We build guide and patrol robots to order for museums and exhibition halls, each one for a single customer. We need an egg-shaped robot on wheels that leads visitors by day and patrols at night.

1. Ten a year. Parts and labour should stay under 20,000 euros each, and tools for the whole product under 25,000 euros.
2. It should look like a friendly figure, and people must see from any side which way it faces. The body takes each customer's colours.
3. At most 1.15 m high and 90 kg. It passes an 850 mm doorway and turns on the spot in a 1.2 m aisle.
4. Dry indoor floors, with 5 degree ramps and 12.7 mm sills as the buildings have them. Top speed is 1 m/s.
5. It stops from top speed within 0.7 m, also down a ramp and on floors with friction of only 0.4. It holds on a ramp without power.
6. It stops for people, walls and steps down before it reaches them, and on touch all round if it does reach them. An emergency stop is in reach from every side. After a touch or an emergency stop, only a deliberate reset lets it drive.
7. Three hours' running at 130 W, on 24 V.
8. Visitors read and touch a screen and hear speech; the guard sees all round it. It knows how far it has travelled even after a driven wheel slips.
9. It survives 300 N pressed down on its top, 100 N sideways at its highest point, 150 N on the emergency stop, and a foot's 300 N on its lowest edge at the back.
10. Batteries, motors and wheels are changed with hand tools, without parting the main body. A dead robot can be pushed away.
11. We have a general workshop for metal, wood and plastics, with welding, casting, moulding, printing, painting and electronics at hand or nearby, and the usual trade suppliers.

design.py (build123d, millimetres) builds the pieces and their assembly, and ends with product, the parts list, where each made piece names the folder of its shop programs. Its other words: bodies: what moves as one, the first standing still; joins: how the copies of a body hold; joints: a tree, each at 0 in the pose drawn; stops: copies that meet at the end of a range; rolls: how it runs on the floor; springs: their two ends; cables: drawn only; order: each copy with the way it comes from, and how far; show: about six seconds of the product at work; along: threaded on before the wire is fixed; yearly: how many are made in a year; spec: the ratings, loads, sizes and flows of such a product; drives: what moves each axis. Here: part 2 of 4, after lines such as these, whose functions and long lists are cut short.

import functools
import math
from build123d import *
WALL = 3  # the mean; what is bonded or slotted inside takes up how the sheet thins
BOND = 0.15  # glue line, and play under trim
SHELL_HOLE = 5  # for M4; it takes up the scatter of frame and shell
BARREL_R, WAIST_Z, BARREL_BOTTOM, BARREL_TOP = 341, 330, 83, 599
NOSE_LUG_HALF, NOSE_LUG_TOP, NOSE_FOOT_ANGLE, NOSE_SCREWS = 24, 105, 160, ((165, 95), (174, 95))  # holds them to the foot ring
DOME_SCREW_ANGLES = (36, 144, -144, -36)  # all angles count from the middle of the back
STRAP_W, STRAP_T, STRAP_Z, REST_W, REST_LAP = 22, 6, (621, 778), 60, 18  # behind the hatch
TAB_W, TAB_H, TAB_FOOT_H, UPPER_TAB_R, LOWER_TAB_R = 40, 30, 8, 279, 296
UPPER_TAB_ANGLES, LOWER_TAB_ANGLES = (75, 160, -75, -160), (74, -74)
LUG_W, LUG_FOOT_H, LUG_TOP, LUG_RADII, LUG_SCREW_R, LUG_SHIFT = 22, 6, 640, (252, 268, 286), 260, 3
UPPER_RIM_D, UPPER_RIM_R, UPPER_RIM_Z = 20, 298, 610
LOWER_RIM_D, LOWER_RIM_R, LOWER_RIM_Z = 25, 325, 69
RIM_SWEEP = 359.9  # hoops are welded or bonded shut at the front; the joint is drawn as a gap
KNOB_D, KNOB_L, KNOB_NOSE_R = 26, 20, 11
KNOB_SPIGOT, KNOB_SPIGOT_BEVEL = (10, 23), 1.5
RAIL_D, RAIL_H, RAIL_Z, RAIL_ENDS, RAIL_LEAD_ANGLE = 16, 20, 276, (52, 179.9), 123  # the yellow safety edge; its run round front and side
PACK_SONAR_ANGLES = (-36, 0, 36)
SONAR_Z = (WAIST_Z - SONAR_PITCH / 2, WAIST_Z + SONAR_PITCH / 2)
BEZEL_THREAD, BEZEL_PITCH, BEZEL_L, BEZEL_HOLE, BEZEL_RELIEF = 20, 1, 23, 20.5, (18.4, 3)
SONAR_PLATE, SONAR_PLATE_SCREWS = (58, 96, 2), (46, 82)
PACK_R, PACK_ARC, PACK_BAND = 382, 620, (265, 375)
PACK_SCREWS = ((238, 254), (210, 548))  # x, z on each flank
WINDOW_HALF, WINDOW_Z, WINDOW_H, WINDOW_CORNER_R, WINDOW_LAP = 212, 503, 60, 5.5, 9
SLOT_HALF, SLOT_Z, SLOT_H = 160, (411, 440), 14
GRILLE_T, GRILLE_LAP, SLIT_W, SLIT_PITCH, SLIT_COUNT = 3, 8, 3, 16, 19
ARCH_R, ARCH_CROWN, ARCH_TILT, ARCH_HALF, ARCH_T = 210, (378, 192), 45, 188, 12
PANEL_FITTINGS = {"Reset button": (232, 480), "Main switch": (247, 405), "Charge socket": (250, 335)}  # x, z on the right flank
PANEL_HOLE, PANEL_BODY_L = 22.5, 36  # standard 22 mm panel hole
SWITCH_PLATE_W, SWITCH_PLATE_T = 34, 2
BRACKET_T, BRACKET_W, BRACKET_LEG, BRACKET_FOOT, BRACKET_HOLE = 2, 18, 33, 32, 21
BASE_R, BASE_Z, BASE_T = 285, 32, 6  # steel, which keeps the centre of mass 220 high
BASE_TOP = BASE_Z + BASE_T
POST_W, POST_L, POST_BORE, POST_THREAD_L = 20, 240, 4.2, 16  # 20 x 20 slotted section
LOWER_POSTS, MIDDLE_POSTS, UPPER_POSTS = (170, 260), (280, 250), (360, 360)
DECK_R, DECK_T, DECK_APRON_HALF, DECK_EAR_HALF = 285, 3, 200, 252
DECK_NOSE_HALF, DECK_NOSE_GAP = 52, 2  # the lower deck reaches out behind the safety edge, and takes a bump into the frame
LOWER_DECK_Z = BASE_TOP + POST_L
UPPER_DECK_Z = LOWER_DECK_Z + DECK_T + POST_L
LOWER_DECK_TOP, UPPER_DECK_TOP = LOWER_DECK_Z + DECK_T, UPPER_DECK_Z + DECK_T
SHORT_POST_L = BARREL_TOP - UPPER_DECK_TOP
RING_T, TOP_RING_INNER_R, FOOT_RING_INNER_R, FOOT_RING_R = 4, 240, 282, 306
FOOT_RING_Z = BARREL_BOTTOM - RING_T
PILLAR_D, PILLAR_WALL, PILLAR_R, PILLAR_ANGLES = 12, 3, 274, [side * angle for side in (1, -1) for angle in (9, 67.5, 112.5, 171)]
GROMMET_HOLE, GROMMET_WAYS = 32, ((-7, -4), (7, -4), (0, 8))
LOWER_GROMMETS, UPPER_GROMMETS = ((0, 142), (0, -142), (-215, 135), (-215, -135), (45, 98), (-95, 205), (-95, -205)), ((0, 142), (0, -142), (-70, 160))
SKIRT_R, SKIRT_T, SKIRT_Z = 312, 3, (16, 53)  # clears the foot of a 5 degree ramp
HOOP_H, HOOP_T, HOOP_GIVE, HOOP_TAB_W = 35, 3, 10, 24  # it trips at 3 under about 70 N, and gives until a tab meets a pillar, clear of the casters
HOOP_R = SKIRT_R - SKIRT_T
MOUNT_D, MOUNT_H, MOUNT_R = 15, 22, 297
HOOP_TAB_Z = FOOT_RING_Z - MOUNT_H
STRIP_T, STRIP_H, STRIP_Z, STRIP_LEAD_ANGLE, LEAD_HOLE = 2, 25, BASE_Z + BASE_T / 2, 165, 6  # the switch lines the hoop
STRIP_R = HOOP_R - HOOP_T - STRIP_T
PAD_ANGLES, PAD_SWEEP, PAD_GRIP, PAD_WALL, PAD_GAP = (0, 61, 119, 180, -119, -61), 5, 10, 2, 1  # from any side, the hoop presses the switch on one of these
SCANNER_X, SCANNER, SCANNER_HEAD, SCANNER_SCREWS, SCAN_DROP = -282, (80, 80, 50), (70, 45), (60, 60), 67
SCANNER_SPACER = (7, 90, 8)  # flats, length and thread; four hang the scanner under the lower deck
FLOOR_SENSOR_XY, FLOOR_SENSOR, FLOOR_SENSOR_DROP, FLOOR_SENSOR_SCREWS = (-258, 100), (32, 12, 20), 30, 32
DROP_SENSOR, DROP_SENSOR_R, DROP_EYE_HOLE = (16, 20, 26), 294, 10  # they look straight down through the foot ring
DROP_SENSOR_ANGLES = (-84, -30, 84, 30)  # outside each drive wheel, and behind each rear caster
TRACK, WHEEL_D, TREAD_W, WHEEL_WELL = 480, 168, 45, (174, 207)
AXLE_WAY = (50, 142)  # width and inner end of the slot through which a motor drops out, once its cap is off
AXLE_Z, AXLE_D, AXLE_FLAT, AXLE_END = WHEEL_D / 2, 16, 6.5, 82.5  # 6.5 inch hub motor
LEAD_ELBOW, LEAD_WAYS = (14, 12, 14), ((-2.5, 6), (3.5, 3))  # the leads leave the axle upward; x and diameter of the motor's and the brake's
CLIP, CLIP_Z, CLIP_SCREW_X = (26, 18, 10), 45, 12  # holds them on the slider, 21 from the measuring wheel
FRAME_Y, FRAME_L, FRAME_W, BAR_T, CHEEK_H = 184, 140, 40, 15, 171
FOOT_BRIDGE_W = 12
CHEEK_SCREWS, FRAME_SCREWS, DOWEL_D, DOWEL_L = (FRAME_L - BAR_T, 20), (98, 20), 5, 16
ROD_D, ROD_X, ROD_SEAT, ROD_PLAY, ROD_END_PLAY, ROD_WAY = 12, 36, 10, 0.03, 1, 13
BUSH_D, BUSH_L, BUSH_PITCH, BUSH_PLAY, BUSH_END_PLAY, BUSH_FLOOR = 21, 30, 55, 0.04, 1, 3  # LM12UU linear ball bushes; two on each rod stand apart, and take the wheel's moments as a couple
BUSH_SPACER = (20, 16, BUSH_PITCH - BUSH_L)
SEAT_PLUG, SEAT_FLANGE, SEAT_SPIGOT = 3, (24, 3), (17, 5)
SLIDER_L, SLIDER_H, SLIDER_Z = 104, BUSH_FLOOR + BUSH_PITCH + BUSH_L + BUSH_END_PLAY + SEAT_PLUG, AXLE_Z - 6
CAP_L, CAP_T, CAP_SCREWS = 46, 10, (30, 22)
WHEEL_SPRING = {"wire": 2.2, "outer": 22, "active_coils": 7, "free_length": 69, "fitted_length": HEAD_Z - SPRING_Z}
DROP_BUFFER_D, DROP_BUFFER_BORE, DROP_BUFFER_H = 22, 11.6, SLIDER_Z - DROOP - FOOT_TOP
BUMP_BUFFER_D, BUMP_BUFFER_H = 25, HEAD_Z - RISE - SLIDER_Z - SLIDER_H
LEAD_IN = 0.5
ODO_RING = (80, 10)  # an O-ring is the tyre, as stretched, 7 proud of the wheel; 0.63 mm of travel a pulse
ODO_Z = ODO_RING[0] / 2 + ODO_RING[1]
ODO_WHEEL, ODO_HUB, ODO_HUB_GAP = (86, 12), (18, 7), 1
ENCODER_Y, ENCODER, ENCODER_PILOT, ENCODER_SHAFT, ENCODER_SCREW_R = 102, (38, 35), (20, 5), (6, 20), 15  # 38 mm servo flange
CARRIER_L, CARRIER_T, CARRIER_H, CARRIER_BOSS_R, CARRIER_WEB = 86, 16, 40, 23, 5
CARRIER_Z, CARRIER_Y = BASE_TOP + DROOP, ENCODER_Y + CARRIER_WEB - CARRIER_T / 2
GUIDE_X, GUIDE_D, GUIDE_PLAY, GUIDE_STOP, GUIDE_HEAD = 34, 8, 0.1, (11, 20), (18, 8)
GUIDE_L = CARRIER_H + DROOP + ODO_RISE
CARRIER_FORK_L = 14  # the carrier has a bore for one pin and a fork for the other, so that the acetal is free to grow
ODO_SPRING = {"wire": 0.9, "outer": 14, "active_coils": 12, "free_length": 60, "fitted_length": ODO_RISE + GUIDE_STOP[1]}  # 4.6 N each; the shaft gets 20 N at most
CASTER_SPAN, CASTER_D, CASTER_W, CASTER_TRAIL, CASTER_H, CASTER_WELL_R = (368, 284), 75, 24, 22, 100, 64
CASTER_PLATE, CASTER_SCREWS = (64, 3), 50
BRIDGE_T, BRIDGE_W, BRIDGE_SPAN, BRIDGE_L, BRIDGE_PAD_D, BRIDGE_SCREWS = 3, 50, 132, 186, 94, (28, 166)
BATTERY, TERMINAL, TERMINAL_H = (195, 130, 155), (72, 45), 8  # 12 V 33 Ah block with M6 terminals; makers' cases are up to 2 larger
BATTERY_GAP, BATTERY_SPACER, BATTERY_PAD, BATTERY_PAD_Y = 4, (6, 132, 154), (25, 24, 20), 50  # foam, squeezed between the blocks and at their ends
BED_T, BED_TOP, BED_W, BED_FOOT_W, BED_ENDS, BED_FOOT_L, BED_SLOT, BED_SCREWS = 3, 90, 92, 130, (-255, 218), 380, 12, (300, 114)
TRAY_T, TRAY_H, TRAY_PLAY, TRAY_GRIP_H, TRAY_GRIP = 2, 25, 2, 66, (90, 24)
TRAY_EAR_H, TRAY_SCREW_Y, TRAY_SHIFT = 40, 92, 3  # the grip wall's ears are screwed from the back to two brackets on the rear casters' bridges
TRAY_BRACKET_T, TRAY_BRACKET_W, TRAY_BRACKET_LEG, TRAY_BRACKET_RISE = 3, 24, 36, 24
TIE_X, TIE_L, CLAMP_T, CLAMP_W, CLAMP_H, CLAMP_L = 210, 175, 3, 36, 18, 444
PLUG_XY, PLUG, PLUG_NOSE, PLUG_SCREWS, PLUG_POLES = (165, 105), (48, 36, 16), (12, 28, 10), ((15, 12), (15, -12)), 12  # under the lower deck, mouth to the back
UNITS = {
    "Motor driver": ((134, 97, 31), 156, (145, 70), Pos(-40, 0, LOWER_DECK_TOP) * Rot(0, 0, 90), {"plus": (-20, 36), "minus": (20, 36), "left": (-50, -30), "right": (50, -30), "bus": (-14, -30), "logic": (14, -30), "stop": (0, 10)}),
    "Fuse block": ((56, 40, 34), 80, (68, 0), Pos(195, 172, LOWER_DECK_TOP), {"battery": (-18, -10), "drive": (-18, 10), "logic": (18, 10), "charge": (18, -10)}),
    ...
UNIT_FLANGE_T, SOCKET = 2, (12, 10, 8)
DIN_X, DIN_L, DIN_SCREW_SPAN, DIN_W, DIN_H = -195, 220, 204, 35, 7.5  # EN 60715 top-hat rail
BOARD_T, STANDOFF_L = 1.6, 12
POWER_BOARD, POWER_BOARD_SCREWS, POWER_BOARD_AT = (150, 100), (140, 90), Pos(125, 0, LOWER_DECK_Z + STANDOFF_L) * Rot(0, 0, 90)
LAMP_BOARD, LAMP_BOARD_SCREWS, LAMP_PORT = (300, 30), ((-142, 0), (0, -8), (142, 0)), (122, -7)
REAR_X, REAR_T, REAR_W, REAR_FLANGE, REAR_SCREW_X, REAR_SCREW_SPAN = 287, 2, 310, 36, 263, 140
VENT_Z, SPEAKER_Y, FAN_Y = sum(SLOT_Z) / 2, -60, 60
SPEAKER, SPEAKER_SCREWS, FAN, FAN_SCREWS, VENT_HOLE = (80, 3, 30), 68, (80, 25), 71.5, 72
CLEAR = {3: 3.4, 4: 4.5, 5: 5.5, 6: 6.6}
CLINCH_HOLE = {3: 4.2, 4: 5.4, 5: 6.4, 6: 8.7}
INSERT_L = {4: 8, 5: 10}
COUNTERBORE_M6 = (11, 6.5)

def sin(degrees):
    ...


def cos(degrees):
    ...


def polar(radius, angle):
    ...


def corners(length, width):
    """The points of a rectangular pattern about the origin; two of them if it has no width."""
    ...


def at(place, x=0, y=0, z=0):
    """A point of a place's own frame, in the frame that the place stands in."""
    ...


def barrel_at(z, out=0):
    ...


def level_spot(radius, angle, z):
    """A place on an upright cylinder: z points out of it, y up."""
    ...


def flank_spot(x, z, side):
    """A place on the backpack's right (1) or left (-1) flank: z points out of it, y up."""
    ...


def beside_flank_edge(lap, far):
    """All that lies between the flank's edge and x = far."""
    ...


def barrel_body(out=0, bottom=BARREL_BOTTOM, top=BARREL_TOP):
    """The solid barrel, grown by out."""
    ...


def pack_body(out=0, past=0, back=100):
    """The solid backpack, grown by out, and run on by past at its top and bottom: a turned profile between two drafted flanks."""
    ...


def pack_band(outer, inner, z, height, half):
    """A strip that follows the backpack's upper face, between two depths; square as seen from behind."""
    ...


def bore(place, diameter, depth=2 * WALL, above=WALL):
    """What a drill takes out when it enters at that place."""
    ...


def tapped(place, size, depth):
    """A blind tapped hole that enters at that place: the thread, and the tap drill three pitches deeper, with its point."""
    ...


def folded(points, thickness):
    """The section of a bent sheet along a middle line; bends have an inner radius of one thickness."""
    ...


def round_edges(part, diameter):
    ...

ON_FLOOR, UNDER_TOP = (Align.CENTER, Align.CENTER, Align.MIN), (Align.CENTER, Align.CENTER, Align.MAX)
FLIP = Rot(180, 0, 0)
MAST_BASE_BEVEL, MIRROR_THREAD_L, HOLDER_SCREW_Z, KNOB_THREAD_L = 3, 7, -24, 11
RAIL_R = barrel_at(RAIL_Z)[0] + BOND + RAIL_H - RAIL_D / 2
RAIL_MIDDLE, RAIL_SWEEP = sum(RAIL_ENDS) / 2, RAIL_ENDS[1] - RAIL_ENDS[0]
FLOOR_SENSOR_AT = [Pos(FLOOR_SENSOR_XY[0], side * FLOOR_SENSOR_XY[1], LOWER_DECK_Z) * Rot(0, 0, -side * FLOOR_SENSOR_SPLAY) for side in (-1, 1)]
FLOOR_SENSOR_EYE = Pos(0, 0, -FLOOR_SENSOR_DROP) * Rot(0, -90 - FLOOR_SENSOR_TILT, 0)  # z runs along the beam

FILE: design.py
def make_tail_knob():
    """Its spigot reaches across the rim's tube, so that the screw clamps one wall and doesn't crush the tube."""
    with BuildPart() as knob:
        Cylinder(KNOB_D / 2, KNOB_L, align=ON_FLOOR)
        fillet(knob.edges().filter_by(GeomType.CIRCLE).sort_by(Axis.Z)[-1], KNOB_NOSE_R)
        Cylinder(KNOB_SPIGOT[0] / 2, KNOB_SPIGOT[1], align=UNDER_TOP)
        chamfer(knob.edges().filter_by(GeomType.CIRCLE).sort_by(Axis.Z)[0], KNOB_SPIGOT_BEVEL)
        add(tapped(Pos(0, 0, -KNOB_SPIGOT[1]) * FLIP, 5, KNOB_THREAD_L), mode=Mode.SUBTRACT)
    return knob.part


# ======== Backpack

PLATE_R = PACK_R + SONAR_PLATE[2]
FLANK_SPOTS = [flank_spot(x, z, side) for x, z in PACK_SCREWS for side in (-1, 1)]


def plate_spots(radius, angle=0, z=0):
    """The four corner screws of a sonar plate."""
    return [level_spot(radius, angle + math.degrees(x / PLATE_R), z + y) for x, y in corners(*SONAR_PLATE_SCREWS)]


PACK_HOLES = [*[(level_spot(PACK_R, angle, z), BEZEL_HOLE) for angle in PACK_SONAR_ANGLES for z in SONAR_Z],
              *[(place, CLEAR[3]) for angle in PACK_SONAR_ANGLES for place in plate_spots(PACK_R, angle, WAIST_Z)],
              *[(place, SHELL_HOLE) for place in FLANK_SPOTS], *[(flank_spot(x, z, 1), PANEL_HOLE) for x, z in PANEL_FITTINGS.values()]]


def pack_openings():
    """The window and the two sound and air slots, seen from behind."""
    with BuildSketch() as openings:
        with Locations((0, WINDOW_Z)):
            RectangleRounded(2 * WINDOW_HALF, WINDOW_H, WINDOW_CORNER_R)
        with Locations([(0, z) for z in SLOT_Z]):
            SlotOverall(2 * SLOT_HALF, SLOT_H)
    return openings.sketch


def make_backpack():
    with BuildPart() as pack:
        add(pack_body())
        add(pack_body(-WALL, 2, 90), mode=Mode.SUBTRACT)
        add(beside_flank_edge(0, 0), mode=Mode.SUBTRACT)
        extrude(Plane.YZ * pack_openings(), amount=PACK_R, dir=(1, 0, 0), mode=Mode.SUBTRACT)
        add([bore(*hole) for hole in PACK_HOLES], mode=Mode.SUBTRACT)
    return pack.part


def make_window():
    with BuildPart() as window:
        add(pack_band(-WALL - BOND, -2 * WALL - BOND, WINDOW_Z, WINDOW_H + 2 * WINDOW_LAP, WINDOW_HALF + WINDOW_LAP))
    return window.part


def make_grille():
    """A slitted strip behind the slots; it passes sound and air and keeps fingers out."""
    with BuildPart() as grille:
        add(pack_band(-WALL - BOND, -WALL - BOND - GRILLE_T, VENT_Z, SLOT_Z[1] - SLOT_Z[0] + SLOT_H + 2 * GRILLE_LAP, SLOT_HALF + GRILLE_LAP))
        with BuildSketch(Plane.YZ):
            with Locations((0, VENT_Z)), GridLocations(SLIT_PITCH, SLOT_Z[1] - SLOT_Z[0], SLIT_COUNT, 2):
                Rectangle(SLIT_W, SLOT_H - 2)
        extrude(amount=PACK_R, mode=Mode.SUBTRACT)
    return grille.part


def make_arch():
    """The bright lip that rises across the backpack's sloped underside."""
    plane = Plane((ARCH_CROWN[0], 0, ARCH_CROWN[1]), x_dir=(cos(ARCH_TILT), 0, sin(ARCH_TILT)), z_dir=(-sin(ARCH_TILT), 0, cos(ARCH_TILT)))
    end = math.degrees(math.asin(ARCH_HALF / ARCH_R))
    with BuildPart() as arch:
        with BuildSketch(plane):
            with Locations((-ARCH_R, 0)):
                Circle(ARCH_R)
                Circle(ARCH_R - ARCH_T, mode=Mode.SUBTRACT)
                Polygon((0, 0), polar(3 * ARCH_R, -end), polar(3 * ARCH_R, end), align=None, mode=Mode.INTERSECT)
        extrude(amount=40, dir=plane.z_dir)
        chamfer(arch.faces().sort_by(Axis(plane.origin, plane.z_dir))[0].edges(), 1)
        add(pack_body(BOND), mode=Mode.SUBTRACT)
    return arch.part


def make_sonar_plate():
    width, height, thickness = SONAR_PLATE
    sweep = math.degrees(width / PLATE_R)
    with BuildPart() as plate:
        with BuildSketch(Plane.XZ.rotated((0, 0, -sweep / 2))):
            with Locations((PACK_R + thickness / 2, 0)):
                Rectangle(thickness, height)
        revolve(axis=Axis.Z, revolution_arc=sweep)
        add([bore(level_spot(PLATE_R, 0, z - WAIST_Z), BEZEL_HOLE) for z in SONAR_Z], mode=Mode.SUBTRACT)
        add([bore(place, CLEAR[3]) for place in plate_spots(PLATE_R)], mode=Mode.SUBTRACT)
    return plate.part


FITTING_AT = {name: flank_spot(x, z, 1) for name, (x, z) in PANEL_FITTINGS.items()}


def make_switch_plate():
    """Lies behind the flank under the three panel nuts, and spreads the push and pull of the charger's plug."""
    points = [tuple(at(FITTING_AT["Main switch"].inverse() * place))[:2] for place in FITTING_AT.values()]
    with BuildPart() as plate:
        with BuildSketch():
            for x, y in points[::2]:
                SlotCenterPoint((x / 2, y / 2), (x, y), SWITCH_PLATE_W)
            with Locations(points):
                Circle(PANEL_HOLE / 2, mode=Mode.SUBTRACT)
        extrude(amount=SWITCH_PLATE_T)
    return plate.part


BRACKET_RISE = PACK_SCREWS[1][1] - UPPER_DECK_TOP


def angle_bracket(thickness, width, leg, rise, size, shift=0):
    """An angle with a clinch nut's hole in its leg; its foot lies on z = 0, the leg's outer face on x = 0. The foot's hole lets it shift that far."""
    half = thickness / 2
    with BuildPart() as bracket:
        extrude(Plane.XZ * folded([(-BRACKET_FOOT, half), (-half, half), (-half, leg)], thickness), amount=width / 2, both=True)
        add(bore(level_spot(0, 0, rise), CLINCH_HOLE[size]), mode=Mode.SUBTRACT)
        with BuildSketch(), Locations((-BRACKET_HOLE, 0)):
            SlotCenterToCenter(shift, CLEAR[size]) if shift else Circle(CLEAR[size] / 2)
        extrude(amount=thickness, mode=Mode.SUBTRACT)
    return bracket.part


def make_pack_bracket():
    """Between a deck and the backpack's flank."""
    return angle_bracket(BRACKET_T, BRACKET_W, BRACKET_LEG, BRACKET_RISE, 4)


# ======== Base and frame

FRAME_AT = [Rot(0, 0, turn) * Pos(0, FRAME_Y, 0) for turn in (180, 0)]  # left, right; y points outward
ODO_AT = [Rot(0, 0, turn) for turn in (180, 0)]
CASTER_AT = [Pos(x, y, 0) for x, y in corners(*CASTER_SPAN)]
BRIDGE_AT = [Pos(x, y, 0) * Rot(0, 0, math.degrees(math.atan2(y, x))) for x, y in corners(*CASTER_SPAN)]  # x points outward
ODO_HUB_Y = ENCODER_Y + CARRIER_WEB + ODO_HUB_GAP
PILLARS = [polar(PILLAR_R, angle) for angle in PILLAR_ANGLES]
MOUNTS = [polar(MOUNT_R, angle) for angle in PILLAR_ANGLES]
UPPER_TABS = [polar(UPPER_TAB_R, angle) for angle in UPPER_TAB_ANGLES]
LOWER_TABS = [polar(LOWER_TAB_R, angle) for angle in LOWER_TAB_ANGLES]
RING_NUTS = [polar(LOWER_TAB_R, side * NOSE_FOOT_ANGLE) for side in (1, -1)]  # under the nose lug
FLOOR_SENSOR_HOLES = [(0, way * FLOOR_SENSOR_SCREWS / 2) for way in (1, -1)]
DROP_SENSOR_AT = [Rot(0, 0, angle) * Pos(DROP_SENSOR_R, 0, BARREL_BOTTOM) for angle in DROP_SENSOR_ANGLES]


def pattern(places, points):
    """The x, y of a pattern that is repeated at each place."""
    return [tuple(at(place, x, y))[:2] for place in places for x, y in points]


DROP_EYES, DROP_SCREWS = pattern(DROP_SENSOR_AT, [(0, 0)]), pattern(DROP_SENSOR_AT, FLOOR_SENSOR_HOLES)
DOWELS, TIE_RODS = corners(FRAME_SCREWS[0], 0), corners(2 * TIE_X, 0)
BASE_DOWELS = pattern(FRAME_AT, DOWELS)
BASE_GUIDES = pattern(ODO_AT, [(way * GUIDE_X, CARRIER_Y) for way in (1, -1)])
BASE_HOLES = {CLEAR[6]: [*pattern(FRAME_AT, corners(*FRAME_SCREWS)), *pattern(BRIDGE_AT, corners(*BRIDGE_SCREWS))],
              CLEAR[5]: [*corners(*LOWER_POSTS), *corners(*BED_SCREWS), *PILLARS], CLEAR[4]: BASE_GUIDES, DOWEL_D: BASE_DOWELS}


def make_base_plate():
    with BuildPart() as base:
        with BuildSketch() as plan:
            Circle(BASE_R)
            with Locations([place * Pos(BASE_R / 4, 0) for place in BRIDGE_AT]):
                SlotCenterToCenter(BASE_R / 2, 2 * CASTER_WELL_R, mode=Mode.SUBTRACT)
            with Locations([place * Pos(0, WHEEL_WELL[1]) for place in ODO_AT]):
                RectangleRounded(WHEEL_WELL[0], BASE_R, 20, align=(Align.CENTER, Align.MIN), mode=Mode.SUBTRACT)
            with Locations([place * Pos(0, AXLE_WAY[1]) for place in ODO_AT]):
                RectangleRounded(AXLE_WAY[0], BASE_R, 7, align=(Align.CENTER, Align.MIN), mode=Mode.SUBTRACT)
            fillet([v for v in plan.vertices() if abs(math.hypot(v.X, v.Y) - BASE_R) < 0.01 and abs(v.Y) > 1], 5)
            with Locations([place * Pos(0, ENCODER_Y - ENCODER[1] - 4) for place in ODO_AT]):
                RectangleRounded(2 * CARRIER_BOSS_R + 6, ENCODER[1] + 24, 3, align=(Align.CENTER, Align.MIN), mode=Mode.SUBTRACT)
            with Locations([place * Pos(0, ODO_HUB_Y + ODO_HUB[1] + ODO_WHEEL[1] / 2) for place in ODO_AT]):
                RectangleRounded(2 * ODO_Z + 8, ODO_WHEEL[1] + 8, 3, mode=Mode.SUBTRACT)
            for diameter, points in BASE_HOLES.items():
                with Locations(points):
                    Circle(diameter / 2, mode=Mode.SUBTRACT)
        extrude(amount=BASE_T)
    return base.part


def post_section():
    """20 x 20 aluminium section with a 6 mm slot in each side."""
    half = POST_W / 2
    slot = [(half + 1, 3), (half - 1.8, 3), (half - 1.8, 5.5), (6.8, 5.5), (4.3, 3)]
    with BuildSketch() as section:
        Rectangle(POST_W, POST_W)
        with PolarLocations(0, 4):
            Polygon(*slot, *[(x, -y) for x, y in reversed(slot)], align=None, mode=Mode.SUBTRACT)
        Circle(POST_BORE / 2, mode=Mode.SUBTRACT)
    return section.sketch


def post(length):
    with BuildPart() as bar:
        extrude(post_section(), amount=length)
        add([bore(end, 5, POST_THREAD_L) for end in (FLIP, Pos(0, 0, length))], mode=Mode.SUBTRACT)
    return bar.part


def make_post():
    return post(POST_L)


def make_short_post():
    return post(SHORT_POST_L)


def make_pillar():
    with BuildPart() as pillar:
        Cylinder(PILLAR_D / 2, FOOT_RING_Z - BASE_TOP, align=ON_FLOOR)
        Hole(PILLAR_D / 2 - PILLAR_WALL)
    return pillar.part


def ring_edge(radius, diameter, rise):
    """The radius at which a flat ring meets the inside of a rim, that far above or below the rim's middle."""
    return radius - math.sqrt((diameter / 2) ** 2 - rise ** 2) - BOND


def make_foot_ring():
    """It stands on the pillars and carries the barrel; the bumper hangs from it, and the lower rim floats round it."""
    with BuildPart() as ring:
        with BuildSketch() as plan:
            Circle(FOOT_RING_R)
            Circle(FOOT_RING_INNER_R, mode=Mode.SUBTRACT)
            with Locations([Rot(0, 0, angle) * Pos(PILLAR_R + 8, 0) for angle in PILLAR_ANGLES]):
                SlotCenterToCenter(16, 20)
            fillet([v for v in plan.vertices() if abs(math.hypot(v.X, v.Y) - FOOT_RING_INNER_R) < 0.01 and abs(v.Y) > 1], 6)
            for diameter, points in ((CLEAR[5], PILLARS + LOWER_TABS), (CLINCH_HOLE[5], RING_NUTS), (CLEAR[4], MOUNTS), (DROP_EYE_HOLE, DROP_EYES), (CLINCH_HOLE[4], DROP_SCREWS)):
                with Locations(points):
                    Circle(diameter / 2, mode=Mode.SUBTRACT)
        extrude(amount=RING_T)
    return ring.part


def make_top_ring():
    """Welded into the upper rim; the barrel hangs under it and the dome stands on its lugs."""
    with BuildPart() as ring:
        with BuildSketch():
            Circle(ring_edge(UPPER_RIM_R, UPPER_RIM_D, UPPER_RIM_Z - BARREL_TOP - RING_T))
            Circle(TOP_RING_INNER_R, mode=Mode.SUBTRACT)
            with Locations(*corners(*UPPER_POSTS), *UPPER_TABS, *[polar(LUG_SCREW_R, angle) for angle in DOME_SCREW_ANGLES]):
                Circle(CLEAR[5] / 2, mode=Mode.SUBTRACT)
        extrude(amount=RING_T)
    return ring.part


BRACKET_AT = [place * Pos(0, 0, -WALL - BOND) * Rot(0, 0, turn) * Location(Plane.YZ).inverse() * Pos(0, 0, -BRACKET_RISE) for place, turn in zip(FLANK_SPOTS, (180, 180, 0, 0))]
REAR_SCREWS = [(REAR_SCREW_X, way * REAR_SCREW_SPAN / 2) for way in (1, -1)]
DIN_SCREWS = [(DIN_X, way * DIN_SCREW_SPAN / 2) for way in (1, -1)]
BOARD_STANDOFFS = pattern([POWER_BOARD_AT], corners(*POWER_BOARD_SCREWS))


def unit_screws(*names):
    return [point for name in names for point in pattern([UNITS[name][3]], corners(*UNITS[name][2]))]


UPPER_UNITS = ["Computer", "Radio"]
LOWER_UNITS = [name for name in UNITS if name not in UPPER_UNITS]
LOWER_UNIT_SCREWS, UPPER_UNIT_SCREWS = unit_screws(*LOWER_UNITS), unit_screws(*UPPER_UNITS)
SCANNER_AT, PLUG_AT = Pos(SCANNER_X, 0, LOWER_DECK_Z - SCANNER_SPACER[1]), Pos(*PLUG_XY, LOWER_DECK_Z - PLUG[2] / 2)
SCANNER_HOLES, SENSOR_SCREWS, SOCKET_SCREWS = pattern([SCANNER_AT], corners(*SCANNER_SCREWS)), pattern(FLOOR_SENSOR_AT, FLOOR_SENSOR_HOLES), pattern([PLUG_AT], PLUG_SCREWS)
LOWER_BRACKET_SCREWS, UPPER_BRACKET_SCREWS = [pattern(pair, [(-BRACKET_HOLE, 0)]) for pair in (BRACKET_AT[:2], BRACKET_AT[2:])]


def deck_nose():
    """A sector that ends just behind the barrel, with a flat behind the seam's strap."""
    radius = barrel_at(LOWER_DECK_Z, -WALL)[0] - DECK_NOSE_GAP
    with BuildSketch() as nose:
        Circle(radius)
        Polygon((0, 0), *[polar(2 * radius, 180 + way * DECK_NOSE_HALF) for way in (-1, 1)], align=None, mode=Mode.INTERSECT)
        Rectangle(2 * (radius - STRAP_T - 1), 2 * radius, mode=Mode.INTERSECT)
        fillet([v for v in nose.vertices() if abs(v.Y) > radius / 2], 10)
    return nose.sketch


def deck(ear_x, holes, *more):
    """A round deck with two ears that reach into the backpack."""
    ear_w = BRACKET_W + 2
    with BuildPart() as plate:
        with BuildSketch():
            Circle(DECK_R)
            Rectangle(ear_x, 2 * DECK_APRON_HALF, align=(Align.MIN, Align.CENTER))
            with Locations((ear_x, 0)):
                RectangleRounded(ear_w, 2 * DECK_EAR_HALF, 4)
            for outline in more:
                add(outline)
            for diameter, points in holes:
                with Locations(points):
                    Circle(diameter / 2, mode=Mode.SUBTRACT)
        extrude(amount=DECK_T)
    return plate.part


def make_lower_deck():
    return deck(PACK_SCREWS[0][0], [(CLEAR[5], [*corners(*LOWER_POSTS), *corners(*MIDDLE_POSTS)]), (CLEAR[4], [*REAR_SCREWS, *SCANNER_HOLES]), (GROMMET_HOLE, list(LOWER_GROMMETS)),
                                    (CLINCH_HOLE[4], [*LOWER_UNIT_SCREWS, *DIN_SCREWS, *LOWER_BRACKET_SCREWS, *SENSOR_SCREWS, *SOCKET_SCREWS]), (CLINCH_HOLE[3], BOARD_STANDOFFS)], deck_nose())


def make_upper_deck():
    return deck(PACK_SCREWS[1][0], [(CLEAR[5], [*corners(*MIDDLE_POSTS), *corners(*UPPER_POSTS)]), (CLEAR[4], REAR_SCREWS), (GROMMET_HOLE, list(UPPER_GROMMETS)),
                                    (CLINCH_HOLE[4], [*UPPER_UNIT_SCREWS, *UPPER_BRACKET_SCREWS])])


def rear_spot(y, z):
    """A place on the rear panel's outer face: x runs along y, y up."""
    return Pos(REAR_X, y, z) * Location(Plane.YZ)


SPEAKER_AT, FAN_AT, LAMP_AT = rear_spot(SPEAKER_Y, VENT_Z), rear_spot(FAN_Y, VENT_Z), rear_spot(0, WINDOW_Z)
SPEAKER_SPOTS = [SPEAKER_AT * Pos(x, y) for x, y in corners(SPEAKER_SCREWS, SPEAKER_SCREWS)]
FAN_SPOTS = [FAN_AT * Pos(x, y) for x, y in corners(FAN_SCREWS, FAN_SCREWS)]
LAMP_SPOTS = [LAMP_AT * Pos(x, y) for x, y in LAMP_BOARD_SCREWS]


def make_rear_panel():
    """A channel between the decks; it carries loudspeaker, fan and lamp board, and braces the frame."""
    web, low, high = REAR_X - REAR_T / 2, LOWER_DECK_TOP + REAR_T / 2, UPPER_DECK_Z - REAR_T / 2
    with BuildPart() as panel:
        extrude(Plane.XZ * folded([(REAR_X - REAR_FLANGE, low), (web, low), (web, high), (REAR_X - REAR_FLANGE, high)], REAR_T), amount=REAR_W / 2, both=True)
        add([bore(place, VENT_HOLE) for place in (SPEAKER_AT, FAN_AT)], mode=Mode.SUBTRACT)
        add([bore(place, CLINCH_HOLE[4]) for place in (*SPEAKER_SPOTS, *FAN_SPOTS)], mode=Mode.SUBTRACT)
        add([bore(place, CLINCH_HOLE[3]) for place in LAMP_SPOTS], mode=Mode.SUBTRACT)
        add([bore(Pos(x, y, z), CLINCH_HOLE[4]) for x, y in REAR_SCREWS for z in (low, high)], mode=Mode.SUBTRACT)
    return panel.part


def circuit_board(size, screws):
    with BuildPart() as board:
        with BuildSketch():
            RectangleRounded(*size, 3)
            with Locations(list(screws)):
                Circle(3.2 / 2, mode=Mode.SUBTRACT)
        extrude(amount=BOARD_T)
    return board.part


def make_power_board():
    return circuit_board(POWER_BOARD, corners(*POWER_BOARD_SCREWS))


def make_lamp_board():
    return circuit_board(LAMP_BOARD, LAMP_BOARD_SCREWS)


def make_battery_bed():
    """A hat on the base plate, standing on z = 0. Its slot guides the clinch nuts under the tray, and its closed end stops the tray."""
    leg, foot, low, high = (BED_W - BED_T) / 2, BED_FOOT_W / 2, BED_T / 2, BED_TOP - BASE_TOP - BED_T / 2
    front, back = BED_ENDS
    with BuildPart() as bed:
        extrude(Plane.YZ.offset(front) * folded([(-foot, low), (-leg, low), (-leg, high), (leg, high), (leg, low), (foot, low)], BED_T), amount=back - front, dir=(1, 0, 0))
        with GridLocations(2 * BED_FOOT_L, 0, 2, 1):  # the feet stop short of the casters' bridges
            Box(BED_FOOT_L, BED_FOOT_W, 4 * BED_T, align=ON_FLOOR, mode=Mode.SUBTRACT)
        with BuildSketch():
            SlotCenterPoint((back, 0), (-TIE_X, 0), BED_SLOT)
            with Locations((back, 0)):
                Rectangle(BED_SLOT + 4, BED_SLOT + 4, rotation=45)
            with Locations(corners(*BED_SCREWS)):
                Circle(CLEAR[5] / 2)
        extrude(amount=BED_TOP, mode=Mode.SUBTRACT)
    return bed.part


TRAY_L, TRAY_W = 2 * (BATTERY[0] + BATTERY_PAD[0]) + BATTERY_GAP, BATTERY[1] + 2 * TRAY_PLAY
TRAY_BRACKET_AT = [Pos(TRAY_L / 2, side * TRAY_SCREW_Y, CASTER_H + BRIDGE_T) for side in (1, -1)]
TRAY_SPOTS = [place * level_spot(0, 0, TRAY_BRACKET_RISE) for place in TRAY_BRACKET_AT]
TRAY_BRACKET_SCREWS = pattern(TRAY_BRACKET_AT, [(-BRACKET_HOLE, 0)])


def make_battery_tray():
    """The drawer; its tall back wall has the grip, and two ears for its screws."""
    relief = 3 * TRAY_T
    with BuildPart() as tray:
        for plane, across, along, last in ((Plane.XZ, TRAY_L, TRAY_W, TRAY_GRIP_H), (Plane.YZ, TRAY_W, TRAY_L, TRAY_H)):
            side = (across + TRAY_T) / 2
            extrude(plane * folded([(-side, TRAY_H), (-side, TRAY_T / 2), (side, TRAY_T / 2), (side, last)], TRAY_T), amount=along / 2 - relief, both=True)
        with BuildSketch(Plane.YZ.offset(TRAY_L / 2)), Locations((0, TRAY_GRIP_H)):
            RectangleRounded(2 * TRAY_SCREW_Y + TRAY_BRACKET_W, TRAY_EAR_H, 6, align=(Align.CENTER, Align.MAX))
        extrude(amount=TRAY_T)
        with BuildSketch(Plane.YZ):
            with Locations((0, TRAY_GRIP_H - TRAY_GRIP[1])):
                SlotOverall(*TRAY_GRIP)
            with Locations([(at(place).Y, at(place).Z - BED_TOP) for place in TRAY_SPOTS]):
                SlotCenterToCenter(TRAY_SHIFT, CLEAR[5], rotation=90)
        extrude(amount=TRAY_L, mode=Mode.SUBTRACT)
        with Locations(TIE_RODS):
            Hole(CLINCH_HOLE[6] / 2)
    return tray.part


def make_tray_bracket():
    """Stands on a rear caster's bridge, and is set to the drawer's ear."""
    return angle_bracket(TRAY_BRACKET_T, TRAY_BRACKET_W, TRAY_BRACKET_LEG, TRAY_BRACKET_RISE, 5, TRAY_SHIFT)


def make_battery_clamp():
    """A channel that lies along both batteries."""
    side = (CLAMP_W - CLAMP_T) / 2
    with BuildPart() as clamp:
        extrude(Plane.YZ * folded([(-side, CLAMP_H), (-side, CLAMP_T / 2), (side, CLAMP_T / 2), (side, CLAMP_H)], CLAMP_T), amount=CLAMP_L / 2, both=True)
        with Locations(TIE_RODS):
            Hole(CLEAR[6] / 2)
    return clamp.part


BRIDGE_CASTER_HOLES = [polar(CASTER_SCREWS * cos(45), angle) for angle in range(0, 360, 90)]
BRIDGE_BRACKET_HOLES = [tuple(at(place.inverse(), *point))[:2] for place, point in zip(BRIDGE_AT[::3], TRAY_BRACKET_SCREWS)]  # both, so that one bridge suits every corner


def make_caster_bridge():
    """A hat over a well of the base plate; it stands on z = 0. Clinch nuts let the caster be changed from below."""
    leg, low, high = (BRIDGE_SPAN + BRIDGE_T) / 2, BRIDGE_T / 2, CASTER_H - BASE_TOP + BRIDGE_T / 2
    with BuildPart() as bridge:
        extrude(Plane.YZ * folded([(-BRIDGE_L / 2, low), (-leg, low), (-leg, high), (leg, high), (leg, low), (BRIDGE_L / 2, low)], BRIDGE_T), amount=BRIDGE_W / 2, both=True)
        with Locations((0, 0, high)):
            Cylinder(BRIDGE_PAD_D / 2, BRIDGE_T)
        with Locations(corners(*BRIDGE_SCREWS)):
            Hole(CLEAR[6] / 2)
        with Locations(BRIDGE_CASTER_HOLES):
            Hole(CLINCH_HOLE[6] / 2)
        with Locations(BRIDGE_BRACKET_HOLES):
            Hole(CLINCH_HOLE[5] / 2)
    return bridge.part


def hoop_of(section):
    with BuildPart() as hoop:
        with BuildSketch(Plane.XZ.rotated((0, 0, -RIM_SWEEP / 2))):
            Polygon(*section, align=None)
        revolve(axis=Axis.Z, revolution_arc=RIM_SWEEP)
    return hoop.part


def make_bumper_hoop():
    """Rolled flat bar; its top is z = 0."""
    inner = HOOP_R - HOOP_T
    return hoop_of([(HOOP_R, 0), (inner, 0), (inner, -HOOP_H), (HOOP_R, -HOOP_H)])


def make_hoop_tab():
    """Welded onto the hoop and under the lower rim, it hangs on a rubber mount; its tip stops on a pillar."""
    with BuildPart() as tab:
        with BuildSketch():
            with Locations((PILLAR_R + PILLAR_D / 2 + HOOP_GIVE, 0)):
                RectangleRounded(2 * HOOP_TAB_W, HOOP_TAB_W, 3, align=(Align.MIN, Align.CENTER))
            Circle(ring_edge(LOWER_RIM_R, LOWER_RIM_D, LOWER_RIM_Z - HOOP_TAB_Z), mode=Mode.INTERSECT)
            with Locations((MOUNT_R, 0)):
                Circle(CLEAR[4] / 2, mode=Mode.SUBTRACT)
        extrude(amount=-HOOP_T)
    return tab.part


def make_skirt():
    low, high = SKIRT_Z
    return hoop_of([(SKIRT_R, low), (SKIRT_R, high), (SKIRT_R - SKIRT_T, high), (SKIRT_R - SKIRT_T, low)])


# ======== Suspension and measuring wheels

CHEEK_THREAD_L, CAP_THREAD_L, BUFFER_THREAD_L, GUIDE_THREAD_L, CLIP_THREAD_L = 14, 11, 12, 12, 9
ROD_L = CHEEK_H + 2 * ROD_SEAT - ROD_END_PLAY
RODS = corners(2 * ROD_X, 0)


def head_outline():
    return Rectangle(FRAME_L, FRAME_W)

def foot_outline():
    """A fork that opens toward the wheel: axle and cap pass down between its prongs."""
    root = AXLE_WAY[1] - FRAME_Y
    with BuildSketch() as outline:
        with Locations((0, root - FOOT_BRIDGE_W)):
            Rectangle(FRAME_L, FRAME_W / 2 - root + FOOT_BRIDGE_W, align=(Align.CENTER, Align.MIN))
        with Locations((0, root)):
            RectangleRounded(AXLE_WAY[0], FRAME_L, 7, align=(Align.CENTER, Align.MIN), mode=Mode.SUBTRACT)
    return outline.sketch


def frame_bar(outline):
    """Foot and head of a suspension frame: rod seats in the top face, counterbores for the cheeks' screws from below."""
    with BuildPart() as bar:
        extrude(outline, amount=BAR_T)
        with Locations([(x, y, BAR_T) for x, y in RODS]):
            Hole(ROD_D / 2, ROD_SEAT)
        chamfer(ShapeList(round_edges(bar, ROD_D)).group_by(Axis.Z)[-1], LEAD_IN)
        with Locations([Pos(x, y) * FLIP for x, y in corners(*CHEEK_SCREWS)]):
            CounterBoreHole(CLEAR[6] / 2, COUNTERBORE_M6[0] / 2, COUNTERBORE_M6[1])
    return bar.part


def make_frame_head():
    return frame_bar(head_outline())


def make_frame_foot():
    with BuildPart() as foot:
        add(frame_bar(foot_outline()))
        with Locations(corners(*FRAME_SCREWS)):
            Hole(6 / 2)
        with Locations(DOWELS):
            Hole(DOWEL_D / 2)
    return foot.part


CHEEK_HOLES = [end * Pos(0, way * CHEEK_SCREWS[1] / 2) for end in (FLIP, Pos(0, 0, CHEEK_H)) for way in (1, -1)]


def make_frame_cheek():
    with BuildPart() as cheek:
        Box(BAR_T, FRAME_W, CHEEK_H, align=ON_FLOOR)
        add([tapped(place, 6, CHEEK_THREAD_L) for place in CHEEK_HOLES], mode=Mode.SUBTRACT)
    return cheek.part


def slider_outline(stock=0):
    """Seen along the axle; the axle's seat opens downward, and keeps that stock for boring."""
    with BuildSketch() as outline:
        Rectangle(SLIDER_L, SLIDER_H, align=(Align.CENTER, Align.MIN))
        SlotCenterToCenter(2 * (AXLE_Z - SLIDER_Z - stock), AXLE_D, rotation=90, mode=Mode.SUBTRACT)
        chamfer([v for v in outline.vertices() if abs(v.Y) < 0.01 and abs(v.X) < AXLE_D], 2 * LEAD_IN)
    return outline.sketch


CLIP_SEAT = level_spot(FRAME_W / 2, -90, CLIP_Z) * Pos(CLIP_SCREW_X, 0)  # on the slider's inboard face


def make_slider():
    with BuildPart() as slider:
        extrude(Plane.XZ * slider_outline(), amount=FRAME_W / 2, both=True)
        with Locations([(x, y, SLIDER_H) for x, y in RODS]):
            CounterBoreHole(ROD_WAY / 2, BUSH_D / 2, SLIDER_H - BUSH_FLOOR)
        chamfer([edge for edge in round_edges(slider, BUSH_D) if edge.center().Z > SLIDER_H - 1], LEAD_IN)
        add([tapped(Pos(x, y) * FLIP, 5, CAP_THREAD_L) for x, y in corners(*CAP_SCREWS)], mode=Mode.SUBTRACT)
        add([tapped(Pos(0, 0, SLIDER_H), 6, BUFFER_THREAD_L), tapped(CLIP_SEAT, 4, CLIP_THREAD_L)], mode=Mode.SUBTRACT)
    return slider.part


def make_axle_cap():
    """Bears on the axle's flat and stands clear of the slider, so that its screws squeeze the axle."""
    with BuildPart() as cap:
        Box(CAP_L, FRAME_W, CAP_T, align=UNDER_TOP)
        with Locations(corners(*CAP_SCREWS)):
            Hole(CLEAR[5] / 2)
    return cap.part


def make_spring_seat():
    """Shuts a pair of ball bushes into the slider; its flange lies on z = 0 and seats the spring."""
    with BuildPart() as seat:
        Cylinder((BUSH_D - BUSH_PLAY) / 2, SEAT_PLUG, align=UNDER_TOP)
        Cylinder(SEAT_FLANGE[0] / 2, SEAT_FLANGE[1], align=ON_FLOOR)
        Cylinder(SEAT_SPIGOT[0] / 2, SEAT_FLANGE[1] + SEAT_SPIGOT[1], align=ON_FLOOR)
        Hole(ROD_WAY / 2)
        rims = seat.edges().filter_by(GeomType.CIRCLE).group_by(Axis.Z)
        chamfer(rims[0] + rims[-1], LEAD_IN)
    return seat.part


def sleeve(outer, inner, length):
    with BuildPart() as tube:
        Cylinder(outer / 2, length, align=ON_FLOOR)
        Hole(inner / 2)
    return tube.part


def make_bush_spacer():
    """Stands between the outer sleeves of a pair of ball bushes."""
    return sleeve(*BUSH_SPACER)


def coil(spring):
    return sleeve(spring["outer"], spring["outer"] - 2 * spring["wire"], spring["fitted_length"])


def make_wheel_spring():
    return coil(WHEEL_SPRING)


def make_odometer_spring():
    return coil(ODO_SPRING)


def make_drop_buffer():
    return sleeve(DROP_BUFFER_D, DROP_BUFFER_BORE, DROP_BUFFER_H)


ENCODER_SCREWS = [polar(ENCODER_SCREW_R, angle) for angle in (90, 210, 330)]
CARRIER_GUIDE = Pos(GUIDE_X, CARRIER_Z + CARRIER_H - ODO_Z, -CARRIER_T / 2) * Rot(-90, 0, 0)
CARRIER_FORK = Pos(-CARRIER_L / 2, CARRIER_Z + CARRIER_H / 2 - ODO_Z, -CARRIER_T / 2)  # the middle of its mouth


def carrier_outline():
    with BuildSketch() as outline:
        with Locations((0, CARRIER_Z - ODO_Z)):
            Rectangle(CARRIER_L, CARRIER_H, align=(Align.CENTER, Align.MIN))
        Circle(CARRIER_BOSS_R)
        fillet([v for v in outline.vertices() if abs(math.hypot(v.X, v.Y) - CARRIER_BOSS_R) < 0.01 and v.Y < 0], 4.5)
    return outline.sketch


def make_encoder_carrier():
    """z runs along the encoder's shaft, from the pocket's side at z = 0 inward; y is up."""
    with BuildPart() as carrier:
        extrude(carrier_outline(), amount=-CARRIER_T)
        CounterBoreHole(ENCODER_PILOT[0] / 2, (ENCODER[0] + 1) / 2, CARRIER_T - CARRIER_WEB)
        with Locations(ENCODER_SCREWS):
            Hole(CLEAR[3] / 2)
        add(bore(CARRIER_GUIDE, GUIDE_D, CARRIER_H + 1), mode=Mode.SUBTRACT)
        with Locations(CARRIER_FORK):
            Box(CARRIER_FORK_L, CARRIER_H, GUIDE_D, align=(Align.MIN, Align.CENTER, Align.CENTER), mode=Mode.SUBTRACT)
    return carrier.part


def make_guide_pin():
    """Stands on the base plate and is tightened with the carrier on it; its step stops the carrier and its head seats the spring."""
    with BuildPart() as pin:
        Cylinder((GUIDE_D - GUIDE_PLAY) / 2, GUIDE_L, align=ON_FLOOR)
        with Locations((0, 0, GUIDE_L)):
            Cylinder(GUIDE_STOP[0] / 2, GUIDE_STOP[1], align=ON_FLOOR)
        with Locations((0, 0, GUIDE_L + GUIDE_STOP[1])):
            Cylinder(GUIDE_HEAD[0] / 2, GUIDE_HEAD[1], align=ON_FLOOR)
        rims = pin.edges().filter_by(GeomType.CIRCLE).sort_by(Axis.Z)
        chamfer([rims[0], rims[-1]], LEAD_IN)
        add(tapped(FLIP, 4, GUIDE_THREAD_L), mode=Mode.SUBTRACT)
        add(bore(GUIDE_TOMMY, 3, GUIDE_HEAD[0] + 1), mode=Mode.SUBTRACT)
    return pin.part


GUIDE_TOMMY = level_spot(GUIDE_HEAD[0] / 2, 0, GUIDE_L + GUIDE_STOP[1] + GUIDE_HEAD[1] / 2)  # a cross hole holds the pin while it is tightened
ODO_SET_SCREW = level_spot(ODO_HUB[0] / 2, 90, ODO_HUB[1] / 2)


def make_measuring_wheel():
    with BuildPart() as wheel:
        Cylinder(ODO_HUB[0] / 2, ODO_HUB[1], align=ON_FLOOR)
        with Locations((0, 0, ODO_HUB[1] + ODO_WHEEL[1] / 2)):
            Cylinder(ODO_WHEEL[0] / 2, ODO_WHEEL[1])
            Torus(sum(ODO_RING) / 2, ODO_RING[1] / 2, mode=Mode.SUBTRACT)
        Hole(ENCODER_SHAFT[0] / 2)
        chamfer(ShapeList(round_edges(wheel, ENCODER_SHAFT[0])).sort_by(Axis.Z)[0], LEAD_IN)
        add(bore(ODO_SET_SCREW, 3, ODO_HUB[0] / 2), mode=Mode.SUBTRACT)
    return wheel.part


# ======== Standard parts, drawn simply

def turned(*outline):
    """A solid of revolution about z from points (diameter, z)."""
    with BuildPart() as part:
        with BuildSketch(Plane.XZ):
            Polygon(*[(diameter / 2, z) for diameter, z in outline], align=None)
        revolve(axis=Axis.Z)
    return part.part


def with_socket(part, size, top, depth):
    with BuildPart() as screw:
        add(part)
        with BuildSketch(Plane.XY.offset(top)):
            RegularPolygon(size / 2, 6, major_radius=False)
        extrude(amount=-depth, mode=Mode.SUBTRACT)
    return screw.part


def cap_screw(d, length):
    head = {3: 5.5, 4: 7, 5: 8.5, 6: 10, 8: 13}[d]
    return with_socket(turned((0, -length), (d, -length), (d, 0), (head, 0), (head, d), (0, d)), 0.8 * d, d, d / 2)


def button_screw(d, length):
    head, top = 1.9 * d, 0.55 * d
    return with_socket(turned((0, -length), (d, -length), (d, 0), (head, 0), (0.9 * head, 0.4 * top), (0.8 * d, top), (0, top)), 0.6 * d, top, top / 2)


def countersunk_screw(d, length):
    head = 2.24 * d
    return with_socket(turned((0, -length), (d, -length), (d, (d - head) / 2), (head, 0), (0, 0)), 0.6 * d, 0, d / 3)


def tapping_screw(d, length):
    head, top = 1.9 * d, 0.83 * d
    return turned((0, -length), (0.2 * d, -length), (d, 0.8 * d - length), (d, 0), (head, 0), (head, 0.55 * top), (0.68 * head, top), (0, top))


def set_screw(d, length):
    return with_socket(turned((0, -length), (0.78 * d, -length), (d, 0.12 * d - length), (d, 0), (0, 0)), d / 2, 0, d / 2)


def nut(d, flats, height, collar=0):
    with BuildPart() as part:
        with BuildSketch():
            RegularPolygon(flats / 2, 6, major_radius=False)
        extrude(amount=height)
        lift = 0.062 * flats
        add(turned((0, 0), (flats, 0), (1.16 * flats, lift), (1.16 * flats, height - lift), (flats, height), (0, height)), mode=Mode.INTERSECT)
        if collar:
            Cylinder(0.45 * flats, height + collar, align=ON_FLOOR)
        Hole(d / 2)
    return part.part


def flange_nut(d, flats, height, flange, thickness):
    with BuildPart() as part:
        add(nut(d, flats, height))
        add(sleeve(flange, d, thickness))
    return part.part


def hexagon_spacer(d, flats, length, thread_l):
    """It stands on z = 0, with a stud below and a tapped hole on top."""
    with BuildPart() as spacer:
        with BuildSketch():
            RegularPolygon(flats / 2, 6, major_radius=False)
        extrude(amount=length)
        Cylinder(d / 2, thread_l, align=UNDER_TOP)
        add(bore(Pos(0, 0, length), d, thread_l + 2), mode=Mode.SUBTRACT)
    return spacer.part


def clinch_nut(d, body, height):
    return turned((d, -0.9), (CLINCH_HOLE[d], -0.9), (CLINCH_HOLE[d], 0), (body, 0), (body, height), (d, height))


def hexagon_bolt(d, length, flats, height):
    with BuildPart() as bolt:
        add(nut(d, flats, height))
        add(turned((0, -length), (d, -length), (d, height), (0, height)))
    return bolt.part


def insert(d):
    return turned((d, -INSERT_L[d]), (d + 1, -INSERT_L[d]), (d + 1, 0), (d, 0))


def pin(d, length, start=0):
    return turned((0, start), (0.8 * d, start), (d, start + 0.1 * d), (d, start + length - 0.1 * d), (0.8 * d, start + length), (0, start + length))


def o_ring(inner, cord):
    with BuildPart() as ring:
        Torus((inner + cord) / 2, cord / 2)
    return ring.part


def grommet():
    """Slit to take cables with their plugs on; lips in its three ways grip them."""
    lip, outer = 2.5, GROMMET_HOLE + 8
    with BuildPart() as plug:
        add(turned((0, -lip), (outer, -lip), (outer, 0), (GROMMET_HOLE, 0), (GROMMET_HOLE, DECK_T), (outer, DECK_T), (outer, DECK_T + lip), (0, DECK_T + lip)))
        with Locations(list(GROMMET_WAYS)):
            Hole(6.5 / 2)
    return plug.part


def lead_bush():
    return turned((3.2, -WALL), (LEAD_HOLE, -WALL), (LEAD_HOLE, 0), (9, 0), (9, 2), (3.2, 2))


# ======== Bought units

HUB_RIM_D, HUB_STATOR, HUB_BEARING, HUB_BRAKE, HUB_BRAKE_Z = 135, (110, 28), (32, 10), (84, 36, 16), 2
AXLE_FLAT_L = AXLE_END - (TRACK / 2 - FRAME_Y - FRAME_W / 2)  # the cap butts on the flat's end, which sets the track
LEAD_Z = -AXLE_END - LEAD_ELBOW[1] / 2


def hub_stator():
    """Hub motor, fixed part: hollow axle with its flat and the elbow for its leads, and the wound stator, with a hollow for the brake.
    z runs outward from the tread's middle; y is up."""
    width = HUB_STATOR[1] / 2
    with BuildPart() as stator:
        add(turned((0, -AXLE_END), (AXLE_D, -AXLE_END), (AXLE_D, -width), (HUB_STATOR[0], -width), (HUB_STATOR[0], width), (HUB_BRAKE[0] + 2, width),
                   (HUB_BRAKE[0] + 2, HUB_BRAKE_Z), (HUB_BEARING[0], HUB_BRAKE_Z), (HUB_BEARING[0], width), (AXLE_D, width),
                   (AXLE_D, width + HUB_BEARING[1] + 2), (0, width + HUB_BEARING[1] + 2)))
        with Locations((0, -AXLE_FLAT, -AXLE_END)):
            Box(AXLE_D, AXLE_D, AXLE_FLAT_L, align=(Align.CENTER, Align.MAX, Align.MIN), mode=Mode.SUBTRACT)
            Box(LEAD_ELBOW[0], AXLE_FLAT + LEAD_ELBOW[2], LEAD_ELBOW[1], align=(Align.CENTER, Align.MIN, Align.MAX))
    return stator.part


def lead_clip():
    """A two-part nylon block that grips both leads of a motor; it lies on z = 0, with its screw at the origin, and y is up."""
    length, depth, height = CLIP
    with BuildPart() as clip:
        with Locations((height / 2 + 1, 0)):
            Box(length + 2, height, depth, align=(Align.MAX, Align.CENTER, Align.MIN))
        Hole(CLEAR[4] / 2)
        for x, diameter in LEAD_WAYS:
            with Locations((-CLIP_SCREW_X - x, 0, -LEAD_Z - TRACK / 2 + FRAME_Y - FRAME_W / 2)):
                Cylinder(diameter / 2, height, rotation=(90, 0, 0), mode=Mode.SUBTRACT)
    return clip.part


def safety_edge():
    """Half of the yellow edge under the belt: a hollow rubber bead with a switch along it, which trips at 2 and gives 14. After the trip 9 remain
    to the belt and 5 to a bezel or a cuff, and the robot stops from its creep in 5. Drawn solid."""
    with BuildPart() as edge:
        with BuildSketch(Plane.XZ.rotated((0, 0, -RAIL_SWEEP / 2))):
            with Locations((RAIL_R - RAIL_D / 2, RAIL_Z)):
                SlotCenterToCenter(RAIL_D, RAIL_D)
        revolve(axis=Axis.Z, revolution_arc=RAIL_SWEEP)
        fillet([line for end in edge.faces().sort_by(Axis.Y)[::len(edge.faces()) - 1] for line in end.edges()], 3)
        add(barrel_body(BOND), mode=Mode.SUBTRACT)
    return edge.part


SCANNER_GLANDS = [level_spot(SCANNER[1] / 2 + SOCKET[2], angle, -SCANNER[2] / 2) for angle in (-90, 90)]  # data; supply and safe signals


def scanner():
    """It hangs from z = 0, with its head downward."""
    with BuildPart() as unit:
        Box(*SCANNER, align=UNDER_TOP)
        fillet(unit.edges().filter_by(Axis.Z), 8)
        with Locations((0, 0, -SCANNER[2])):
            Cone(SCANNER_HEAD[0] / 2 - 5, SCANNER_HEAD[0] / 2, SCANNER_HEAD[1], align=UNDER_TOP)
        add([bore(gland, SOCKET[0], SOCKET[2] + 1, 0) for gland in SCANNER_GLANDS])
        add([bore(Pos(x, y), 4, 9) for x, y in corners(*SCANNER_SCREWS)], mode=Mode.SUBTRACT)
    return unit.part


def floor_sensor():
    """It hangs from z = 0 on its bracket."""
    length, width, height = FLOOR_SENSOR
    with BuildPart() as unit:
        Box(height, FLOOR_SENSOR_SCREWS + width, UNIT_FLANGE_T, align=UNDER_TOP)
        with Locations(FLOOR_SENSOR_HOLES):
            Hole(CLEAR[4] / 2)
        Box(width, width - 4, FLOOR_SENSOR_DROP, align=UNDER_TOP)
        with Locations(FLOOR_SENSOR_EYE):
            Box(height, width, length)
    return unit.part


def drop_sensor():
    """It stands on z = 0 and looks down; its socket is on top."""
    with BuildPart() as unit:
        Box(DROP_SENSOR[0], FLOOR_SENSOR_SCREWS + 12, UNIT_FLANGE_T, align=ON_FLOOR)
        with Locations(FLOOR_SENSOR_HOLES):
            Hole(CLEAR[4] / 2)
        Box(*DROP_SENSOR, align=ON_FLOOR)
        Cylinder(DROP_EYE_HOLE / 2 - 1, 1, align=ON_FLOOR, mode=Mode.SUBTRACT)
        with Locations((0, 0, DROP_SENSOR[2])):
            Box(*SOCKET, align=ON_FLOOR)
    return unit.part


def hub_rotor():
    """Hub motor, turning part: the case with its magnets and two sealed bearings."""
    half, room, run = TREAD_W / 2, HUB_STATOR[1] / 2 + 0.5, AXLE_D + 0.1
    return turned((run, -half - 8), (34, -half - 8), (45, -half - 2), (HUB_RIM_D, -half - 2), (HUB_RIM_D, half), (124, half), (110, half + 11), (0, half + 11),
                  (0, half + 4), (run, half + 4), (run, room), (HUB_BEARING[0], room), (HUB_BEARING[0], room + 4), (HUB_STATOR[0] + 1, room + 4),
                  (HUB_STATOR[0] + 1, -room - 4), (HUB_BEARING[0], -room - 4), (HUB_BEARING[0], -room), (run, -room))


def hub_tyre():
    with BuildPart() as tyre:
        Cylinder(WHEEL_D / 2, TREAD_W)
        fillet(tyre.edges().filter_by(GeomType.CIRCLE), 14)
        Hole(HUB_RIM_D / 2)
    return tyre.part


CASTER_RACE, CASTER_PIN_D, CASTER_LEG_T = (44, 9), 8, 2.5


def caster_plate():
    """Swivel caster, fixed part: plate, ball race and king pin; the floor is z = 0."""
    under = CASTER_H - CASTER_PLATE[1]
    with BuildPart() as plate:
        with BuildSketch(Plane.XY.offset(under)):
            RectangleRounded(CASTER_PLATE[0], CASTER_PLATE[0], 7)
            with Locations(corners(CASTER_SCREWS, CASTER_SCREWS)):
                Circle(CLEAR[6] / 2, mode=Mode.SUBTRACT)
        extrude(amount=CASTER_PLATE[1])
        crown = under - CASTER_RACE[1]
        add(turned((0, crown - 7), (20, crown - 7), (20, crown - 4.1), (12, crown - 4.1), (12, crown + 0.05), (CASTER_RACE[0], crown + 0.05), (CASTER_RACE[0], under), (0, under)))
    return plate.part


def caster_fork():
    crown, half = CASTER_H - CASTER_PLATE[1] - CASTER_RACE[1], CASTER_W / 2 + 0.3
    axle = (CASTER_TRAIL, CASTER_D / 2)
    with BuildPart() as fork:
        with BuildSketch(Plane.XZ):
            Polygon((-16, crown), (-16, crown - 14), (axle[0] - 9, axle[1] - 8), (axle[0] + 10, axle[1] - 8), (axle[0] + 10, axle[1] + 10), (16, crown), align=None)
        extrude(amount=half + CASTER_LEG_T, both=True)
        Box(CASTER_D * 2, 2 * half, 2 * crown, mode=Mode.SUBTRACT)
        with Locations((0, 0, crown)):
            Cylinder(CASTER_RACE[0] / 2, 4, align=UNDER_TOP)
            Hole(12.1 / 2, 4)
        with Locations((axle[0], 0, axle[1])):
            Cylinder(CASTER_PIN_D / 2, 2 * (half + CASTER_LEG_T + 1), rotation=(90, 0, 0))
    return fork.part


def caster_wheel():
    with BuildPart() as wheel:
        Cylinder(CASTER_D / 2, CASTER_W)
        fillet(wheel.edges().filter_by(GeomType.CIRCLE), 7)
        Hole((CASTER_PIN_D + 0.1) / 2)
    return wheel.part


def encoder_body():
    """Its mounting face is z = 0; the shaft points along z, and y is up."""
    with BuildPart() as body:
        Cylinder(ENCODER[0] / 2, ENCODER[1], align=UNDER_TOP)
        Cylinder(ENCODER_PILOT[0] / 2 - 0.02, ENCODER_PILOT[1], align=ON_FLOOR)
        add(bore(Pos(0, 0, ENCODER_PILOT[1]), ENCODER_SHAFT[0] + 0.05, 15), mode=Mode.SUBTRACT)
        add(bore(Pos(0, 0, -10), 10.1, 4.1, 0.1), mode=Mode.SUBTRACT)
        add([bore(Pos(x, y), 3, 7) for x, y in ENCODER_SCREWS], mode=Mode.SUBTRACT)
        add(bore(ENCODER_GLAND, 8, 8, 0))
    return body.part


ENCODER_GLAND = level_spot(ENCODER[0] / 2 + 6, 90, 8 - ENCODER[1])


def encoder_shaft():
    d, length = ENCODER_SHAFT
    with BuildPart() as shaft:
        add(turned((0, -14), (10, -14), (10, -10), (d - 0.02, -10), (d - 0.02, length), (0, length)))
        with Locations((0, d / 2 - 0.5, ENCODER_PILOT[1] + 1)):
            Box(d, d, length, align=(Align.CENTER, Align.MIN, Align.MIN), mode=Mode.SUBTRACT)
    return shaft.part


def bump_buffer():
    return turned((0, -10), (6, -10), (6, 0), (BUMP_BUFFER_D, 0), (BUMP_BUFFER_D, BUMP_BUFFER_H), (0, BUMP_BUFFER_H))


def bumper_mount():
    return turned((0, 7), (4, 7), (4, 0), (MOUNT_D, 0), (MOUNT_D, MOUNT_H), (4, MOUNT_H), (4, MOUNT_H - 7), (0, MOUNT_H - 7))


def strip_switch():
    low, high = STRIP_Z - STRIP_H / 2, STRIP_Z + STRIP_H / 2
    return hoop_of([(STRIP_R + STRIP_T, low), (STRIP_R + STRIP_T, high), (STRIP_R, high), (STRIP_R, low)])


def strip_pad():
    """A short length of edge seal: its clip grips the base plate's edge, and its hollow bulb faces the strip switch. The plate's middle is z = 0."""
    bulb = STRIP_R - PAD_GAP - BASE_R - PAD_WALL / 2
    with BuildPart() as pad:
        with BuildSketch(Plane.XZ.rotated((0, 0, -PAD_SWEEP / 2))):
            with Locations((BASE_R - PAD_GRIP, 0)):
                Rectangle(PAD_GRIP + 1.5 * PAD_WALL, BASE_T + 2 * PAD_WALL, align=(Align.MIN, Align.CENTER))
                Rectangle(PAD_GRIP, BASE_T, align=(Align.MIN, Align.CENTER), mode=Mode.SUBTRACT)
            with Locations((STRIP_R - PAD_GAP - bulb / 2, 0)):
                Circle(bulb / 2)
                Circle(bulb / 2 - PAD_WALL, mode=Mode.SUBTRACT)
        revolve(axis=Axis.Z, revolution_arc=PAD_SWEEP)
    return pad.part


TERMINALS = [(TERMINAL[0], pole * TERMINAL[1], BATTERY[2] + TERMINAL_H) for pole in (1, -1)]  # plus, minus
